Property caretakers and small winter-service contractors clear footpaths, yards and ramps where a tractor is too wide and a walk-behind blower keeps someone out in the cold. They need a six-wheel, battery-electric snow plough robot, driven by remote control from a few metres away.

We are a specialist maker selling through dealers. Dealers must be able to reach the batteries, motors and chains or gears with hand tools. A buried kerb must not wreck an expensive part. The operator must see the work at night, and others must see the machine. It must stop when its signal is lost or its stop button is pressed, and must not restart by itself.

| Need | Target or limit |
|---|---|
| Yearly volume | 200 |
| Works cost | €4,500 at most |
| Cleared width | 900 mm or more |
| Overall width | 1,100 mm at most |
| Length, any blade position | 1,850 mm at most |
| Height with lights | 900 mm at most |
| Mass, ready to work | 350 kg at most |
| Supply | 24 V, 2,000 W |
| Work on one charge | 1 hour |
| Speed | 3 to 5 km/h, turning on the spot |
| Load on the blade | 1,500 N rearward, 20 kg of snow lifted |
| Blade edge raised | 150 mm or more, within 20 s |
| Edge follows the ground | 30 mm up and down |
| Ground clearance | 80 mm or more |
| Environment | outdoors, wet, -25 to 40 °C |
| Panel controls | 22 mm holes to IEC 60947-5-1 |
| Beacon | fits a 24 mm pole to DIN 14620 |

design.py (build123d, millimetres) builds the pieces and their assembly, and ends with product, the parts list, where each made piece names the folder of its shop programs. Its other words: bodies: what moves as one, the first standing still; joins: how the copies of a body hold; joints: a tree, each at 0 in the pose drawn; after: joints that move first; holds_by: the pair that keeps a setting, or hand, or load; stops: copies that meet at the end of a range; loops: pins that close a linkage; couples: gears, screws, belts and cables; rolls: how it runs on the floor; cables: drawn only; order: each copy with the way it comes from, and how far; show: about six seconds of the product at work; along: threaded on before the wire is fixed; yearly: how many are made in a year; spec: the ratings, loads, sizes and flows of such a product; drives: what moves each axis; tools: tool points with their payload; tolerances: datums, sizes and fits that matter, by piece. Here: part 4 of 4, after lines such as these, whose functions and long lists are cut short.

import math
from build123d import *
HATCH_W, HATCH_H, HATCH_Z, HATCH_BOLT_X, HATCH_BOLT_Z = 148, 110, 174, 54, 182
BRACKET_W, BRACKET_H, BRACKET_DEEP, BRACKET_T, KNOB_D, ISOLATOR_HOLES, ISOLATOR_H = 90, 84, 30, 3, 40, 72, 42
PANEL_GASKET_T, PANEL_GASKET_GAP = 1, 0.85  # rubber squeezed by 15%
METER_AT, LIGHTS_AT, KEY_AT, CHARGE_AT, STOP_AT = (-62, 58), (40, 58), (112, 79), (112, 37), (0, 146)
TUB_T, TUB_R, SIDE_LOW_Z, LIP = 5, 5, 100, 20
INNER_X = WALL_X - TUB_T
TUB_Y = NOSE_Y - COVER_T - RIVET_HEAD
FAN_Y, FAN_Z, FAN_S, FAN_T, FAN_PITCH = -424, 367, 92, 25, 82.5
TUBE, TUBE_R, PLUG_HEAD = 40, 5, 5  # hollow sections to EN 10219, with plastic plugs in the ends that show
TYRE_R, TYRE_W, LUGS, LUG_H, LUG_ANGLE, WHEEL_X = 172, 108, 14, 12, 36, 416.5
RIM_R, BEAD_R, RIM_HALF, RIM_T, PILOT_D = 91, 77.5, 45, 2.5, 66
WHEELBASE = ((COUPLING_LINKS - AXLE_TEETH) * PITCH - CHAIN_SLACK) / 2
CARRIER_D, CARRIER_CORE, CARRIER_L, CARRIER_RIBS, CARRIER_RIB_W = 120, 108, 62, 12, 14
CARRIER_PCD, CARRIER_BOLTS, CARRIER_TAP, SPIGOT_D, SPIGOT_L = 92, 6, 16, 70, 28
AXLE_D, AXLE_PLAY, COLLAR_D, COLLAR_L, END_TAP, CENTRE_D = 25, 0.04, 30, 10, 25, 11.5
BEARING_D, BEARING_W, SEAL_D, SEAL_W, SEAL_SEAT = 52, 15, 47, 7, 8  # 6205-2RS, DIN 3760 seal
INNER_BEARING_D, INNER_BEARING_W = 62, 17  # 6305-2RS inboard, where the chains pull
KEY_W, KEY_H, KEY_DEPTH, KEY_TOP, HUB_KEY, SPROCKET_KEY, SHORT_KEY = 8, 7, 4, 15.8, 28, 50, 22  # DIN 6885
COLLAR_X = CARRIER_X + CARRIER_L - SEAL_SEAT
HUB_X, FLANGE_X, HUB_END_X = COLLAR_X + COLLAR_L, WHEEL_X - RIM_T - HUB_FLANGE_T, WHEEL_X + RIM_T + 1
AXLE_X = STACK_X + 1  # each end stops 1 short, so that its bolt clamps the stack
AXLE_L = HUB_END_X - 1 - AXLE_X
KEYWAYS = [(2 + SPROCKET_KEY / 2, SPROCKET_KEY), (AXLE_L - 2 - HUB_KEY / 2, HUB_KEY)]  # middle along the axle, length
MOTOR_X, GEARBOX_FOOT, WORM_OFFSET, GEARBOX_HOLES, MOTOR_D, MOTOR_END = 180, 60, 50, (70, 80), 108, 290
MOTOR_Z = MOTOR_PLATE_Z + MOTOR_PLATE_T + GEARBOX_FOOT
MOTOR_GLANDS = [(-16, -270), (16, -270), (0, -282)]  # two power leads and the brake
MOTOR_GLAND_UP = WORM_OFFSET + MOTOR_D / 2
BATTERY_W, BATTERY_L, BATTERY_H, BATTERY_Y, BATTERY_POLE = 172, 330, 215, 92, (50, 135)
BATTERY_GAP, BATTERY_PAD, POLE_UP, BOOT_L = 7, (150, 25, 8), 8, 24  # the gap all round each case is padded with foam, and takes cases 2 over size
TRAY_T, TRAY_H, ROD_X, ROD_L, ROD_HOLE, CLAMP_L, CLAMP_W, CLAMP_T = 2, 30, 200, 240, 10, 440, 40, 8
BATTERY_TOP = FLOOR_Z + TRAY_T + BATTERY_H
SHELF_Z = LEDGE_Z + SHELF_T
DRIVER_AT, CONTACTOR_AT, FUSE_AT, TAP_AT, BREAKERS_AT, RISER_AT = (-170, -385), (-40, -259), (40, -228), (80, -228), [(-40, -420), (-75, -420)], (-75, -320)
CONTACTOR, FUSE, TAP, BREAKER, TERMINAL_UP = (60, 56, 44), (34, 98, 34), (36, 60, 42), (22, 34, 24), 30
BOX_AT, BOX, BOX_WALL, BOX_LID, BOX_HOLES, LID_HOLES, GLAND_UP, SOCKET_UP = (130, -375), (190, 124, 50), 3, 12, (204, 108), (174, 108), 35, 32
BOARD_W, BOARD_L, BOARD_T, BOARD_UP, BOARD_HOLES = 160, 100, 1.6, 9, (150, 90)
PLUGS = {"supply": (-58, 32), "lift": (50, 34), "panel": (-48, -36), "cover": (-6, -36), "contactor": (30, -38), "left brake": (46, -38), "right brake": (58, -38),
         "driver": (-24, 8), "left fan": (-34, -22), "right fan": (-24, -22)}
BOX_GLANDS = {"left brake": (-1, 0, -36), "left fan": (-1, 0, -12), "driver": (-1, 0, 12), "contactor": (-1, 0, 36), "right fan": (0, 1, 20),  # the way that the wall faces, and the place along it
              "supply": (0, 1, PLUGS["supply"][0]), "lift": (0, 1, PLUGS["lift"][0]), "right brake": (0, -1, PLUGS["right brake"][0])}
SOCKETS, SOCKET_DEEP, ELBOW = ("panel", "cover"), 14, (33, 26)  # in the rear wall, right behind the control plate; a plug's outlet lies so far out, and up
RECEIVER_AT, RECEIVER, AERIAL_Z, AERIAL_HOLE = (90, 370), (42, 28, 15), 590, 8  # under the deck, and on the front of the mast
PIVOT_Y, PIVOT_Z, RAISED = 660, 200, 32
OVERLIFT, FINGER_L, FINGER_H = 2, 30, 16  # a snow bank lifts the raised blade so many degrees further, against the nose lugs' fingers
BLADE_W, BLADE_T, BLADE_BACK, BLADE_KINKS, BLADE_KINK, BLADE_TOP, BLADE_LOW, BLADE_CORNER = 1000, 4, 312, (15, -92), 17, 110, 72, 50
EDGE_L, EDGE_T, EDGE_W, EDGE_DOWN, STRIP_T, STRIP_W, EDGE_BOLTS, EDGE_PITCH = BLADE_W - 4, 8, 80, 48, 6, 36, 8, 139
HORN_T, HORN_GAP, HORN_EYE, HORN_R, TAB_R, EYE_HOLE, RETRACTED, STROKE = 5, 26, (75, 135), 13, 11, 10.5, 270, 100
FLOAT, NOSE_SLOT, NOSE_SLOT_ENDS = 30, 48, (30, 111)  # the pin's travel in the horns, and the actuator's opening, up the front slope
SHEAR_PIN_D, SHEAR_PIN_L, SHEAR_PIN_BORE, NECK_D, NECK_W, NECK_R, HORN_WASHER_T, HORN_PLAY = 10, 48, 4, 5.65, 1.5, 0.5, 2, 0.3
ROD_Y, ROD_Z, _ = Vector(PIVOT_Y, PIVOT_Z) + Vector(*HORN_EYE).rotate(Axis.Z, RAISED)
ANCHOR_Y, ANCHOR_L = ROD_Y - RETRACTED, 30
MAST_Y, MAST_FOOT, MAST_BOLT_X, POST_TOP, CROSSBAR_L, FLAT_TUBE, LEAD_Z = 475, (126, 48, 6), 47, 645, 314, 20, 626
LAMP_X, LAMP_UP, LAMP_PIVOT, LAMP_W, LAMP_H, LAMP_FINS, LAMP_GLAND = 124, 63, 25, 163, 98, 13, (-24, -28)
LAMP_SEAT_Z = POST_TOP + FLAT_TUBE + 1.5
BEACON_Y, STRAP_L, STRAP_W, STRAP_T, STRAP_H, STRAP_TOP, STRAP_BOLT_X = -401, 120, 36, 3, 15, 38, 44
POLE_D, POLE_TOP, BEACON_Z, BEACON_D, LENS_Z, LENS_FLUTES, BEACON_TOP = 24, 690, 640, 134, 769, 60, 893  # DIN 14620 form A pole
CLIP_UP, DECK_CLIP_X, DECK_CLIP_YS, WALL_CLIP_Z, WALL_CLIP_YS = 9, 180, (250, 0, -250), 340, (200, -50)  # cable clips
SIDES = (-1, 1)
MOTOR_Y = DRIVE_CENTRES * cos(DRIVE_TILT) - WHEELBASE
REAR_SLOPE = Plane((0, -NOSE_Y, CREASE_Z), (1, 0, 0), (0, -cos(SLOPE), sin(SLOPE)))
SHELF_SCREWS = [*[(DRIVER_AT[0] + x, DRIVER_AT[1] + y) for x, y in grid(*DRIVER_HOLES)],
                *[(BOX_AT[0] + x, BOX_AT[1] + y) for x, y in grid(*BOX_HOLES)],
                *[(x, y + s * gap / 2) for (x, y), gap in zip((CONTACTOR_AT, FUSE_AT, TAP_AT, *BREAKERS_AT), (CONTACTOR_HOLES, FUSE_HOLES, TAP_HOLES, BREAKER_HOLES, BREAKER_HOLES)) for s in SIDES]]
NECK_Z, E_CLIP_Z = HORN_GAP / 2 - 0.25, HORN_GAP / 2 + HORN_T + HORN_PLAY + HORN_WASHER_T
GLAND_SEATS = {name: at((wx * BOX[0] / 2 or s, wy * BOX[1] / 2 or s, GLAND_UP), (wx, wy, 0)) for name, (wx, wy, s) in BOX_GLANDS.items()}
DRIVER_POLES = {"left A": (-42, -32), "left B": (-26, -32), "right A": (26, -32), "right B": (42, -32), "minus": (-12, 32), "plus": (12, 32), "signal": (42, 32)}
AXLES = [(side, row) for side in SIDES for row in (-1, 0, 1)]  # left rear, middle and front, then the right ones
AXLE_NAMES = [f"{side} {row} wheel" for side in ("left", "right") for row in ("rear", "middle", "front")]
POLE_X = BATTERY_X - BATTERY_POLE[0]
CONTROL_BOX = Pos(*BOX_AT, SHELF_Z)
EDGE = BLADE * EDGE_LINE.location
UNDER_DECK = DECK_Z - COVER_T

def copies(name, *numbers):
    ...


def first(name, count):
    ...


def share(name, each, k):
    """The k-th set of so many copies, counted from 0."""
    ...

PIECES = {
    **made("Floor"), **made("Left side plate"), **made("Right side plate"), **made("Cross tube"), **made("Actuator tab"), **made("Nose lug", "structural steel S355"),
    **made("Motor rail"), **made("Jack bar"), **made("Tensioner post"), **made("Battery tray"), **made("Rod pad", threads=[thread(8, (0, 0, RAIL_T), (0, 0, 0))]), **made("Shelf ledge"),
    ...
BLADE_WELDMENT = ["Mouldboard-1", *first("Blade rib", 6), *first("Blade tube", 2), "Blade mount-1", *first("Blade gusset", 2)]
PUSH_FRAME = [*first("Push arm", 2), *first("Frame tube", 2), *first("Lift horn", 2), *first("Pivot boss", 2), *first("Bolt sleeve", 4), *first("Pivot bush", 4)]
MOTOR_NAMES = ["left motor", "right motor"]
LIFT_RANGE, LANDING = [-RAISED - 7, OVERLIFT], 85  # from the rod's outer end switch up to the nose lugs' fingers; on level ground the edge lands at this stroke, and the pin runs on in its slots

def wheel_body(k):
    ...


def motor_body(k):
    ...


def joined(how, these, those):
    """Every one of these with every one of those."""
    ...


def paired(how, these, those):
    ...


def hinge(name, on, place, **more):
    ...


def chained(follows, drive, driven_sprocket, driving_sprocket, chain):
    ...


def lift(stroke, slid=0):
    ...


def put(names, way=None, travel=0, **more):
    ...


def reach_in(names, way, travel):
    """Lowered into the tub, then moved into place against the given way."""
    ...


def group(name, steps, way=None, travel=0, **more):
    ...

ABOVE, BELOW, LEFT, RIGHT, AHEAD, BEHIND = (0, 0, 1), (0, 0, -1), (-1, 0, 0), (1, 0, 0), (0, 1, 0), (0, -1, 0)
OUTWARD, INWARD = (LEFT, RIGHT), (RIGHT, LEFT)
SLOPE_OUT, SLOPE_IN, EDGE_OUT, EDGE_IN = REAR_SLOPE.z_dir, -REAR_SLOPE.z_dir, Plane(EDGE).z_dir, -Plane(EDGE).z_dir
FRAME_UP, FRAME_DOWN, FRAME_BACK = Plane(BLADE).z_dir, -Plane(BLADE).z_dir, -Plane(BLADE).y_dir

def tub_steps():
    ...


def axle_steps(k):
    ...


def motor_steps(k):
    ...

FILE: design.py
def electrics_steps():
    glands = [step for n, (wx, wy, _) in enumerate(BOX_GLANDS.values(), 1) for step in (put(f"Cable gland-{n}", (wx, wy, 0), 15), put(f"Gland nut-{n}", path=[[-8 * wx, -8 * wy, 0], [0, 0, 40]]))]
    box = [put("Control box-1"), put("Control board-1", ABOVE, 50), put(first("Board screw", 4), ABOVE, 15), *glands,
           put(["Panel socket-1", "Cover socket-1"], BEHIND, 20), put(first("Socket nut", 2), path=[[0, 13, 0], [0, 0, 40]]), put("Control box lid-1", ABOVE, 20), put(first("Lid screw", 4), ABOVE, 25)]
    shelf = [put("Shelf-1"), put(first("Shelf nut", len(SHELF_SCREWS)), BELOW, 15), put(["Motor driver-1", "Contactor-1", "Main fuse-1", "Tap fuse block-1", *first("Motor breaker", 2), "Shelf grommet-1"], ABOVE, 30),
             *group("control box", box, ABOVE, 30), put(first("Shelf screw", len(SHELF_SCREWS)), ABOVE, 15)]
    fans = [step for k in (0, 1) for step in (reach_in([f"Fan frame-{k + 1}", f"Fan rotor-{k + 1}"], INWARD[k], 25), put(share("Fan screw", 4, k), OUTWARD[k], 45), reach_in(share("Fan nut", 4, k), INWARD[k], 12))]
    return [reach_in("Battery isolator-1", AHEAD, 50), reach_in(first("Isolator screw", 2), AHEAD, 60), put(first("Battery rod", 2), ABOVE, 20), put(first("Rod nut", 2), ABOVE, ROD_L),
            put(first("Battery pad", 6), ABOVE, 40), *group("left battery", [put("Battery-1"), put("Battery pad-7", RIGHT, 10)], ABOVE, 350), put("Battery-2", ABOVE, 350), put("Battery clamp-1", ABOVE, 60), put(first("Clamp nut", 2), ABOVE, 30),
            *fans, *group("shelf", shelf, ABOVE, 170), put(first("Shelf bolt", 4), ABOVE, 20), reach_in(copies("Cable clip", 4, 5), LEFT, 30), put(first("Pole boot", 4), ABOVE, 25)]


def pin_steps(name, n, way, travel, across, washers=1):
    return [put(f"{name} pin-{n}", way, travel), *[put(washer, [-c for c in way], 15) for washer in reversed(share(f"{name} washer", washers, n - 1))], put(f"{name} split pin-{n}", across, 30)]


def blade_steps():
    frame = [put("Frame tube-1"), *[put(f"Lift horn-{k + 1}", OUTWARD[k], 110) for k in (0, 1)], put("Push arm-1", LEFT, 20), put("Frame tube-2", RIGHT, 20), put("Push arm-2", RIGHT, 20), put(first("Bolt sleeve", 4), FRAME_UP, 45),
             *[put(f"Pivot boss-{k + 1}", OUTWARD[k], 55) for k in (0, 1)], put(copies("Pivot bush", 1, 3), LEFT, 20), put(copies("Pivot bush", 2, 4), RIGHT, 20)]
    blade = [put("Mouldboard-1"), put(first("Blade rib", 6), FRAME_BACK, 30), put(first("Blade tube", 2), FRAME_BACK, 45), put("Blade mount-1", FRAME_BACK, 20), put(first("Blade gusset", 2), FRAME_BACK, 20),
             *[put(share("Blade tube plug", 2, k), OUTWARD[k], 20) for k in (0, 1)], put("Wear edge-1", EDGE_OUT, 20), put("Clamp strip-1", EDGE_OUT, 20), put(first("Edge bolt", EDGE_BOLTS), EDGE_OUT, 35), put(first("Edge nut", EDGE_BOLTS), EDGE_IN, 13)]
    return [put(["Actuator housing-1", "Actuator motor-1", "Actuator rod-1"], path=[[0, 8, 0], [0, 0, 180]]), *pin_steps("Eye", 1, RIGHT, 45, ABOVE),
            *group("push frame", frame, AHEAD, 90), *[step for k in (0, 1) for step in pin_steps("Pivot", k + 1, OUTWARD[k], 90, ABOVE, 2)],
            put("Shear pin-1", RIGHT, 60), *[put(f"Horn washer-{k + 1}", OUTWARD[k], 15) for k in (0, 1)], put(first("Shear pin clip", 2), ABOVE, 20),
            *group("blade", blade, FRAME_UP, 200), put(first("Mount bolt", 4), FRAME_UP, 65), put(first("Mount nut", 4), FRAME_DOWN, 20)]


def cover_steps():
    mast = [put("Mast foot-1"), put("Mast post-1", ABOVE, 20), put("Crossbar-1", ABOVE, 20), put(first("Lamp rivet nut", 2), ABOVE, 20), put("Grommet-1", LEFT, 10), put("Aerial-1", AHEAD, 10),
            *[put(f"Crossbar plug-{k + 1}", OUTWARD[k], 20) for k in (0, 1)],
            put(first("Lamp bracket", 2), ABOVE, 10), put(first("Lamp bolt", 2), ABOVE, 45), put([*first("Work lamp", 2), *first("Work lamp lens", 2)], ABOVE, 30),
            put(first("Lamp pivot bolt", 2), LEFT, 50), put(first("Lamp pivot nut", 2), RIGHT, 15)]
    beacon = [put("Beacon strap-1"), put("Beacon pole-1", ABOVE, 20), put("Pole cap-1", ABOVE, 90), put("Beacon socket-1", ABOVE, 30),
              put(["Beacon base-1", "Beacon lens-1", "Beacon LED tower-1"], ABOVE, 60), put("Beacon clamp bolt-1", BEHIND, 30), put("Beacon clamp nut-1", AHEAD, 15)]
    panel = [put("Control plate-1"), put(["Voltmeter-1", "Voltmeter display-1", "Lighting switch-1"], SLOPE_OUT, 35),
             put(["Key switch-1", "Ignition key-1", "Key ring-1", "Charging socket-1", *first("Label", 2)], SLOPE_OUT, 40), put(copies("Switch nut", 2, 3, 4), SLOPE_IN, 40)]
    cover = [put("Cover-1"), *group("panel frame", [put("Panel frame-1"), put(first("Panel nut", 4), SLOPE_IN, 10)], SLOPE_IN, 30), put(["Cable gland-9", "Mast gland-1"], BELOW, 20),
             put(["Gland nut-9", "Mast gland nut-1"], ABOVE, 10), put([*first("Cable clip", 3), "Receiver-1"], BELOW, 90),
             put("Stop disc-1", SLOPE_OUT, 10), put(["Stop button body-1", "Stop button head-1"], SLOPE_OUT, 20), put("Switch nut-1", SLOPE_IN, 15), put("Stop contact block-1", SLOPE_IN, 20),
             *group("mast", mast, ABOVE, 20), *group("beacon", beacon, ABOVE, 20), put("Deck doubler-1", BELOW, 30), put([*first("Mast bolt", 2), *first("Strap bolt", 2)], ABOVE, 30), put(first("Deck nut", 4), BELOW, 20)]
    return [put(first("Cover gasket", 2), ABOVE, 10), *group("cover", cover, ABOVE, 360), *[put(share("Cover bolt", 5, k), OUTWARD[k], 35) for k in (0, 1)],
            # the two looms are plugged in through the open panel, and the control plate goes on last
            put(["Cover plug-1", "Panel plug-1"], BEHIND, 140), put("Panel gasket-1", SLOPE_OUT, 10), *group("panel", panel, SLOPE_OUT, 45), put(first("Panel bolt", 4), SLOPE_OUT, 25),
            put("Hatch gasket-1", BEHIND, 10), put("Rear hatch-1", BEHIND, 10), put(copies("Cover bolt", 11, 12), BEHIND, 35)]


def wheel_steps(k):
    n, out = k + 1, OUTWARD[k // 3]
    wheel = [put([f"{name}-{n}" for name in ("Tyre", "Inner tube", "Outer rim", "Inner rim")]), put(share("Rim bolt", 4, k), out, 20), put(share("Rim nut", 4, k), INWARD[k // 3], 15)]
    return [*group(f"wheel {n}", wheel, out, 80), put(share("Wheel bolt", 4, k), out, 25)]


def lead(d, colour, *corners, start="hull"):
    """A cable along straight runs, with a bend of at least three diameters at each corner."""
    points = [Vector(p) for p in corners]
    ways = [(b - a).normalized() for a, b in zip(points, points[1:])]
    through = [(points[0], ways[0])]
    for corner, before, after in zip(points[1:], ways, ways[1:]):
        reach = max(3.2 * d * math.tan(math.radians(before.get_angle(after) / 2)), 2 * d)
        through += [(corner - before * reach, before), (corner + after * reach, after)]
    through.append((points[-1], ways[-1]))
    return {"d": d, "finish": f"{colour} rubber", "through": [["hull" if k else start, list(p), list(way)] for k, (p, way) in enumerate(through)]}


def arch(d, colour, start, end, z):
    """Up out of one terminal cover to height z, and down into another."""
    return lead(d, colour, start, (*start[:2], z), (*end[:2], z), end)


def on_shelf(place, x, y, up):
    return place[0] + x, place[1] + y, SHELF_Z + up


def to_plug(name, up):
    """Down from that height in the control box into a plug on the board."""
    return on_shelf(BOX_AT, *PLUGS[name], up), on_shelf(BOX_AT, *PLUGS[name], BOARD_UP + BOARD_T)


def into_box(name, run, rise=0):
    """From run outside the control box, through the lead's own gland, to its plug; with a rise it passes over the others."""
    outside, inside = [(CONTROL_BOX * GLAND_SEATS[name] * Pos(0, 0, z)).position for z in (run, -18)]
    above, plug = to_plug(name, GLAND_UP + rise)
    in_line = (Vector(above) - inside).cross(outside - inside).length < 0.01
    return [outside, *[inside] * (not in_line), above, plug]


def to_elbow(name, z):
    """Down from height z into a plug behind the control box."""
    x, y, top = on_shelf(BOX_AT, PLUGS[name][0], -BOX[1] / 2 - ELBOW[0], SOCKET_UP + ELBOW[1])
    return (x, y, z), (x, y, top)


def from_slope(place, depth):
    """Out of the back of a switch or socket on the rear slope."""
    return [REAR_SLOPE.from_local_coords((*place, -d)) for d in (depth, depth + 18)]


def to_driver(pole, run):
    """Level into the side of one of the motor driver's terminals."""
    x, y = DRIVER_POLES[pole]
    return [on_shelf(DRIVER_AT, x, y + math.copysign(gap, y), TERMINAL_UP) for gap in (run, 6.5)]


def driver_top(pole):
    return on_shelf(DRIVER_AT, *DRIVER_POLES[pole], 36)


def from_motor(side, gland, z):
    x, y = side * MOTOR_X + MOTOR_GLANDS[gland][0], MOTOR_Y + MOTOR_GLANDS[gland][1]
    return (x, y, MOTOR_Z + MOTOR_GLAND_UP), (x, y, z)

def power_cables():
    """Batteries, isolator, main fuse, contactor, driver, breakers and motors, and the three taps for the board."""
    rear_y, front_y, pole_z = BATTERY_Y - BATTERY_POLE[1] - 7, BATTERY_Y + BATTERY_POLE[1], BATTERY_TOP + POLE_UP
    isolator_y, level = TUB_T + BRACKET_DEEP + ISOLATOR_H - TUB_Y, SHELF_Z + TERMINAL_UP
    (left, right), stud_y = BREAKERS_AT, CONTACTOR_AT[1] - FUSE_AT[1]
    return [
        lead(10, "black", (7 - POLE_X, front_y, pole_z), (POLE_X - 7, front_y, pole_z)),
        lead(10, "red", (POLE_X, rear_y, pole_z), (POLE_X, -100, pole_z), (FUSE_AT[0], -150, level - 2), on_shelf(FUSE_AT, 0, FUSE[1] / 2, TERMINAL_UP - 2)),
        lead(10, "red", on_shelf(FUSE_AT, -FUSE[0] / 2, stud_y, TERMINAL_UP - 2), on_shelf(CONTACTOR_AT, CONTACTOR[0] / 2, 0, TERMINAL_UP - 2)),
        lead(10, "red", on_shelf(CONTACTOR_AT, -CONTACTOR[0] / 2, 0, TERMINAL_UP), *to_driver("plus", 94)),
        lead(10, "black", (-POLE_X, rear_y, pole_z), (-POLE_X, -112, pole_z), (-POLE_X, -112, 215), (14, -420, HATCH_BOLT_Z), (14, isolator_y, HATCH_BOLT_Z)),
        lead(10, "black", (-14, isolator_y, HATCH_BOLT_Z), (-14, -440, HATCH_BOLT_Z), (*RISER_AT, HATCH_BOLT_Z), (*RISER_AT, 370), (*driver_top("minus")[:2], 370), driver_top("minus")),
        arch(6, "red", driver_top("left A"), on_shelf(left, 0, 9, BREAKER[2]), 366),
        arch(6, "red", driver_top("right A"), on_shelf(right, 0, 9, BREAKER[2]), 356),
        arch(6, "red", from_motor(-1, 0, 0)[0], on_shelf(left, 0, -9, BREAKER[2]), 345),
        lead(6, "red", *from_motor(1, 0, 312), on_shelf(right, 0, -76, 19), on_shelf(right, 0, -BREAKER[1] / 2, 19)),
        lead(6, "black", *from_motor(-1, 1, level), *to_driver("left B", 40)),
        lead(6, "black", *from_motor(1, 1, 312), (160, -488, 312), (40, -488, 312), *to_driver("right B", 62)),
        arch(6, "red", on_shelf(FUSE_AT, 0, stud_y, FUSE[2]), on_shelf(TAP_AT, 0, -18, TAP[2]), 361),
        arch(6, "red", on_shelf(CONTACTOR_AT, -15, 0, CONTACTOR[2]), on_shelf(TAP_AT, 0, 0, TAP[2]), 369),
        lead(6, "black", *to_driver("minus", 120)[::-1], on_shelf(TAP_AT, -150, 18, 64), on_shelf(TAP_AT, 0, 18, 64), on_shelf(TAP_AT, 0, 18, TAP[2])),
    ]


def box_cables():
    """The eight leads that stay in the tub, and the wires from the box's two sockets to the board."""
    fan_x, fan_y, lift_z, clip_x = INNER_X - FAN_T / 2, FAN_Y + FAN_S / 2 - 0.2, ROD_Z - 46, INNER_X - CLIP_UP
    signal_x, signal_y = DRIVER_POLES["signal"]
    return [
        lead(7, "grey", on_shelf(TAP_AT, BOX_AT[0] + PLUGS["supply"][0] - TAP_AT[0], -TAP[1] / 2, GLAND_UP), *to_plug("supply", GLAND_UP)),
        lead(4, "grey", *[on_shelf(CONTACTOR_AT, 20, -CONTACTOR[1] / 2 - run, GLAND_UP) for run in (0, 25)], *into_box("contactor", 38, 16)),
        lead(4, "grey", *[on_shelf(DRIVER_AT, signal_x + run, signal_y, TERMINAL_UP) for run in (6.5, 40)], *into_box("driver", 45)),
        lead(4, "grey", *from_motor(-1, 2, 335), (-20, -470, 335), *into_box("left brake", 38)),
        lead(4, "grey", *from_motor(1, 2, SHELF_Z + GLAND_UP), *into_box("right brake", 40)),
        lead(4, "grey", (-fan_x, fan_y, FAN_Z), (-fan_x, fan_y + 35, FAN_Z), (-230, -343, 385), (-70, -375, 385), *into_box("left fan", 40)),
        lead(4, "grey", (fan_x, fan_y, FAN_Z), (fan_x, fan_y + 35, FAN_Z), (200, -255, 350), *into_box("right fan", 55)),
        lead(6, "black", (0, ANCHOR_Y + 7, lift_z), (0, 290, lift_z), (240, 290, lift_z), *[(clip_x, y, WALL_CLIP_Z) for y in (245, -130)], *into_box("lift", 70), start="actuator swing"),
        *[lead(3, "grey", on_shelf(BOX_AT, PLUGS[name][0], SOCKET_DEEP - BOX[1] / 2, SOCKET_UP), *to_plug(name, SOCKET_UP)) for name in SOCKETS],
    ]


def cover_cables():
    """Two looms, each with one plug. The panel's has a loop that lets the control plate come 200 out."""
    panel_fork, cover_fork, lamp_fork = (-10, -516, 352), (135, -400, 420), (-5, 422, 703)
    gland_y, gland_z, clip_z = MAST_Y + LAMP_GLAND[0], LAMP_SEAT_Z + LAMP_PIVOT + LAMP_UP + LAMP_GLAND[1], UNDER_DECK - CLIP_UP
    (radio_x, radio_y), radio_z = RECEIVER_AT, UNDER_DECK - RECEIVER[2] / 2
    return [
        *[lead(d, "grey", *from_slope(place, depth - PANEL_GASKET_GAP), panel_fork) for d, place, depth in ((5, CHARGE_AT, 24), (4, KEY_AT, 34), (3, METER_AT, 16), (4, LIGHTS_AT, 20))],
        lead(8, "grey", panel_fork, (-110, -516, 365), (-110, -452, 378), *to_elbow("panel", 384)),
        lead(8, "grey", cover_fork, *to_elbow("cover", cover_fork[2])),
        lead(5, "grey", *from_slope((STOP_AT[0] + 5, STOP_AT[1]), 52), cover_fork),
        lead(5, "black", (0, BEACON_Y, POLE_TOP - 25), (0, BEACON_Y, 412), cover_fork),
        *[lead(6, "black", (side * LAMP_X, gland_y, gland_z), (side * LAMP_X, gland_y - 22, gland_z - 2), (side * 75, lamp_fork[1], lamp_fork[2] + 2), lamp_fork) for side in SIDES],
        lead(6, "black", lamp_fork, (-41, 432, LEAD_Z), (-41, MAST_Y, LEAD_Z), (-1.7, MAST_Y, LEAD_Z), (-1.7, MAST_Y, 405), (150, 420, 425), *[(DECK_CLIP_X + 2.1, y, clip_z) for y in (300, -290)], cover_fork),
        lead(3, "black", (0, MAST_Y + TUBE / 2 - 4, AERIAL_Z), (3.2, MAST_Y, AERIAL_Z), (3.2, MAST_Y, 419), (20, radio_y + 40, 425), (45, radio_y, radio_z), (radio_x - RECEIVER[0] / 2, radio_y, radio_z)),
        lead(4, "grey", (radio_x, radio_y - RECEIVER[1] / 2, radio_z), (radio_x, radio_y - 40, radio_z), *[(DECK_CLIP_X - 3.1, y, clip_z) for y in (285, -285)], cover_fork),
    ]


product = {
    "name": "Six-wheel remote-controlled snow plough robot",
    "yearly": 200,
    "pieces": PIECES,
    "bodies": {
        "hull": ["Floor-1"],
        **{name: wheel_body(k) for k, name in enumerate(AXLE_NAMES)},
        **{name: motor_body(k) for k, name in enumerate(MOTOR_NAMES)},
        "blade lift": [*PUSH_FRAME, *BLADE_WELDMENT, *first("Blade tube plug", 4), "Wear edge-1", "Clamp strip-1", *first("Edge bolt", EDGE_BOLTS), *first("Edge nut", EDGE_BOLTS), *first("Mount bolt", 4), *first("Mount nut", 4)],
        "actuator swing": ["Actuator housing-1", "Actuator motor-1", "Eye pin-1", "Eye washer-1", "Eye split pin-1"],
        "actuator stroke": ["Actuator rod-1"],
        "blade float": ["Shear pin-1", *first("Horn washer", 2), *first("Shear pin clip", 2)],
    },
    "joins": [  # welds are MIG, but for the four projection-welded nuts; the bolt sleeves' seams are dressed flush
        *joined("weld", ["Floor-1"], ["Left side plate-1", "Right side plate-1", *first("Nose lug", 4), *first("Motor rail", 4), "Jack bar-1", *first("Tensioner post", 4), "Battery tray-1", *first("Rod pad", 2), "Isolator bracket-1"]),
        *joined("weld", first("Cross tube", 3), ["Left side plate-1", "Right side plate-1"]), ["Cross tube-3", "Floor-1", "weld"], ["Actuator tab-1", "Cross tube-2", "weld"],
        *paired("weld", first("Shelf ledge", 2), ["Left side plate-1", "Right side plate-1"]), *paired("weld", first("Hub", 6), first("Hub flange", 6)),
        *joined("weld", first("Push arm", 2), first("Frame tube", 2)), *paired("weld", first("Push arm", 2), first("Pivot boss", 2)), *joined("weld", first("Lift horn", 2), ["Frame tube-1"]),
        *paired("weld", first("Bolt sleeve", 4), [*first("Push arm", 2), *copies("Frame tube", 2, 2)]),
        *joined("weld", first("Blade rib", 6), ["Mouldboard-1", *first("Blade tube", 2)]), ["Blade mount-1", "Blade tube-1", "weld"], *joined("weld", first("Blade gusset", 2), ["Blade mount-1", "Blade tube-2"]),
        *joined("weld", ["Mast post-1"], ["Mast foot-1", "Crossbar-1"]), ["Beacon pole-1", "Beacon strap-1", "weld"], *joined("weld", ["Panel frame-1"], ["Cover-1", *first("Panel nut", 4)]),
        *paired("crimp", first("Wall rivet nut", 12), 5 * ["Left side plate-1"] + 5 * ["Right side plate-1"] + 2 * ["Floor-1"]), *joined("crimp", first("Lamp rivet nut", 2), ["Crossbar-1"]),
        # clinch nuts, seals and bushes are sold oversize, and are drawn as fitted
        *paired("press", first("Ledge nut", 4), copies("Shelf ledge", 1, 1, 2, 2)), *joined("press", first("Shelf nut", len(SHELF_SCREWS)), ["Shelf-1"]),
        *joined("press", first("Isolator nut", 2), ["Isolator bracket-1"]), *paired("press", first("Pole boot", 4), copies("Battery", 1, 2, 1, 2)),
        *paired("press", first("Shaft seal", 6), first("Bearing carrier", 6)), *paired("snap", first("Circlip", 6), first("Bearing carrier", 6)), *joined("snap", first("Shear pin clip", 2), ["Shear pin-1"]),
        *paired("press", first("Pivot bush", 4), copies("Pivot boss", 1, 1, 2, 2)), *joined("press", ["Beacon socket-1", "Pole cap-1"], ["Beacon pole-1"]), ["Beacon base-1", "Beacon pole-1", "clamp"],
        *paired("press", first("Blade tube plug", 4), copies("Blade tube", 1, 2, 1, 2)), *joined("press", first("Crossbar plug", 2), ["Crossbar-1"]),
        ["Stop contact block-1", "Stop button body-1", "snap"], ["Voltmeter-1", "Control plate-1", "snap"], ["Grommet-1", "Mast post-1", "snap"], ["Shelf grommet-1", "Shelf-1", "snap"],
        # these four are sealed in by the makers of the bought units, however they do it
        *paired("glue", ["Voltmeter display-1", "Beacon LED tower-1", *first("Work lamp lens", 2)], ["Voltmeter-1", "Beacon base-1", *first("Work lamp", 2)]),
        *joined("glue", first("Label", 2), ["Control plate-1"]), *paired("glue", first("Cable clip", 5), 3 * ["Cover-1"] + 2 * ["Right side plate-1"]),
        *paired("glue", first("Cover gasket", 2), ["Left side plate-1", "Right side plate-1"]),
        *paired("glue", ["Hatch gasket-1", "Battery pad-7", "Receiver-1", "Aerial-1"], ["Floor-1", "Battery-1", "Cover-1", "Mast post-1"]), *joined("glue", first("Battery pad", 6), ["Battery tray-1"]),
    ],
    "joints": [  # switches, fan rotors, lamp tilts and chain adjusters move too, and are drawn as set
        *[hinge(name, "hull", (side * WHEEL_X, row * WHEELBASE, TYRE_R)) for name, (side, row) in zip(AXLE_NAMES, AXLES)],
        *[hinge(name, "hull", (side * MOTOR_X, MOTOR_Y, MOTOR_Z)) for name, side in zip(MOTOR_NAMES, SIDES)],
        hinge("blade lift", "hull", (0, PIVOT_Y, PIVOT_Z), range=LIFT_RANGE),
        hinge("actuator swing", "hull", (0, ANCHOR_Y, ROD_Z), range=[-6, 4]),  # no stops of its own: it follows the linkage
        {"name": "actuator stroke", "type": "slide", "on": "actuator swing", "moves": "actuator stroke", "at": [0, ROD_Y, ROD_Z], "axis": [0, 1, 0], "range": [0, STROKE]},
        {"name": "blade float", "type": "turn-slide", "on": "blade lift", "moves": "blade float", "at": [0, ROD_Y, ROD_Z], "axis": list(-FRAME_BACK), "about": [1, 0, 0], "range": [0, FLOAT],
         "after": {"actuator stroke": STROKE}, "holds_by": "load"},
    ],
    "stops": [*[{"joint": "blade float.slide", "at": end, "between": ["Shear pin-1", "Lift horn-1"]} for end in (0, FLOAT)],
              {"joint": "blade lift", "at": OVERLIFT, "between": ["Frame tube-1", "Nose lug-2"]}],
    "loops": [{"between": ["actuator stroke", "blade float"], "at": [0, ROD_Y, ROD_Z], "axis": [1, 0, 0]}],
    "couples": [couple for k in (0, 1) for couple in (
        chained(MOTOR_NAMES[k], AXLE_NAMES[3 * k], f"Motor sprocket-{k + 1}", f"Drive sprocket-{k + 1}", f"Drive chain-{k + 1}"),
        chained(AXLE_NAMES[3 * k + 1], AXLE_NAMES[3 * k], f"Axle sprocket-{4 * k + 2}", f"Axle sprocket-{4 * k + 1}", f"Coupling chain-{2 * k + 1}"),
        chained(AXLE_NAMES[3 * k + 2], AXLE_NAMES[3 * k + 1], f"Axle sprocket-{4 * k + 4}", f"Axle sprocket-{4 * k + 3}", f"Coupling chain-{2 * k + 2}"))],
    "rolls": {"along": [0, 1, 0], "wheels": [[name, f"Tyre-{k + 1}"] for k, name in enumerate(AXLE_NAMES)]},
    "drives": [  # 56 N m at 100 rpm through 15:25 sprockets, twice that at the driver's limit; 60 rpm is 3.9 km/h. The two push 1,060 N for good and 2,090 N for seconds;
        # turning on the spot takes 63 N m a side on snow, 104 on cleared paving and 146 on dry concrete
        *[{"joint": AXLE_NAMES[3 * k], "by": [f"Gearmotor-{k + 1}", f"Gearmotor shaft-{k + 1}"], "rated": 91, "peak": 180, "speed": 360, "brake": True} for k in (0, 1)],
        # the actuator has no brake of its own: its screw is self-locking
        {"joint": "actuator stroke", "by": ["Actuator housing-1", "Actuator rod-1"], "rated": 6000, "peak": 6000, "speed": 5, "brake": True},
    ],
    "tools": [{"on": "Wear edge-1", "at": list((EDGE * Pos(0, STRIP_W / 2 - EDGE_W, BLADE_T)).position), "payload_kg": 20}],
    # Rails: 24 V from two 12 V 100 Ah batteries in series, with the isolator in the minus cable and the 150 A main fuse in the plus cable; the hull is no conductor of either.
    #   Traction, 24 V, held to 75 A: contactor and 25 mm2 to the driver; from there 40 A rated and 80 A for seconds, in 6 mm2 through a 40 A thermal breaker, to each motor.
    #   Board, 24 V, behind the tap block's 10 A fuse, on one polarised three-core lead of 1.5 mm2 and a reverse-polarity MOSFET: charging socket (8 A at most) and key switch.
    #   Lift, 24 V, 4 A, from the contactor's load side through the tap block's 7.5 A fuse and that lead's third core: two reversing relays, 1.5 mm2 to the actuator.
    #   Key rail, 24 V, 4 A with the run rail, behind a 5 A fuse: voltmeter, beacon, both fans, lighting switch and the two lamps, and the 5 V 0.5 A regulator for receiver and controller.
    #   Run rail, 24 V, 1.5 A, behind a self-holding relay: contactor coil, both brake coils, the lift relays' coils and the driver's precharge.
    # The stop button's two NC contacts open that relay's coil and its feed. Releasing the button starts nothing: the key must be turned to "start" again.
    # The receiver reports to the controller alone, which steers the driver and switches contactor, brakes and lift. It closes the contactor only with the sticks centred, if the
    # load side was dead before the start (else the contactor has welded), and opens it on loss of signal. Its program is not part of this design.
    # The driver reports its supply current over its signal lead, and the controller holds the two motors to 1,804 W together, so that all loads stay within 2,000 W.
    # Each thin lead is drawn as one sheath, whatever its cores, and the plugs on the board aren't drawn
    "cables": [*power_cables(), *box_cables(), *cover_cables()],
    "order": [*tub_steps(), *[step for k in range(6) for step in axle_steps(k)], *motor_steps(0), *motor_steps(1), *electrics_steps(), *blade_steps(), *cover_steps(),
              *[step for k in range(6) for step in wheel_steps(k)]],
    "show": [{"light": True, "seconds": 0.5}, *[{"move": move, "seconds": seconds} for move, seconds in (
        (lift(LANDING), 1.3), (lift(STROKE, FLOAT / 2), 0.3), ({"roll": 700}, 1.8), (lift(LANDING), 0.3), (lift(0), 1.1), ({"roll": 0}, 1.2))]],
    "tolerances": {
        "Axle": {"general": "ISO 2768-mK", "features": [
            {"at": [-AXLE_D / 2, 0, COLLAR_X - AXLE_X - 5], "size": "js6", "ra": 0.8}, {"at": [-COLLAR_D / 2, 0, COLLAR_X - AXLE_X + 5], "size": "h9", "ra": 0.8},
            *[{"at": [(AXLE_PLAY - AXLE_D) / 2, 0, z], "size": "h7", "ra": 1.6} for z in (30, AXLE_L - 15)],  # sprocket and hub seats
            *[{"at": [AXLE_D / 2 - 2, 0, middle + length / 2], "size": [-0.036, 0]} for middle, length in KEYWAYS]]},  # 8 N9, DIN 6885
        "Bearing carrier": {"general": "ISO 2768-mK", "features": [{"at": [BEARING_D / 2, 0, 20], "size": "H7", "ra": 1.6}, {"at": [INNER_BEARING_D / 2, 0, -10], "size": "H7", "ra": 1.6},
                                                                   {"at": [SEAL_D / 2, 0, CARRIER_L - 4], "size": "H8", "ra": 1.6}, {"at": [SPIGOT_D / 2, 0, -10], "size": "h9"}]},
        "Hub": {"general": "ISO 2768-mK", "features": [{"at": [-AXLE_D / 2, 0, 10], "size": "H7"}, {"at": [PILOT_D / 2, 0, HUB_END_X - HUB_X - 5], "size": "h9"},
                                                       *[{"at": [KEY_TOP - 2, side * KEY_W / 2, 10], "place": 0.02} for side in SIDES]]},
        "Shear pin": {"general": "ISO 2768-mK", "features": [{"at": [SHEAR_PIN_D / 2, 0, 0], "size": "h9"}, {"at": [SHEAR_PIN_BORE / 2, 0, NECK_Z], "size": "H11"},
                                                             *[{"at": [NECK_D / 2, 0, side * NECK_Z], "size": "js10"} for side in SIDES]]},
    },
    # The hull is drained, not sealed: air passes the two grilles, and the electrics inside it are boxed, potted or covered.
    # The isolator lies behind the rear hatch. The cover lifts off once the control plate is out and the two plugs behind it are pulled.
    "spec": {"grams": 300000,
             "volts": 24, "watts": 2000, "run_hours": 1, "use": "vehicle, outdoor, wet", "celsius": [-25, 40],
             "loads": [{"on": "Mouldboard-1", "newtons": 1500, "way": [0, -1, 0]}]},
}
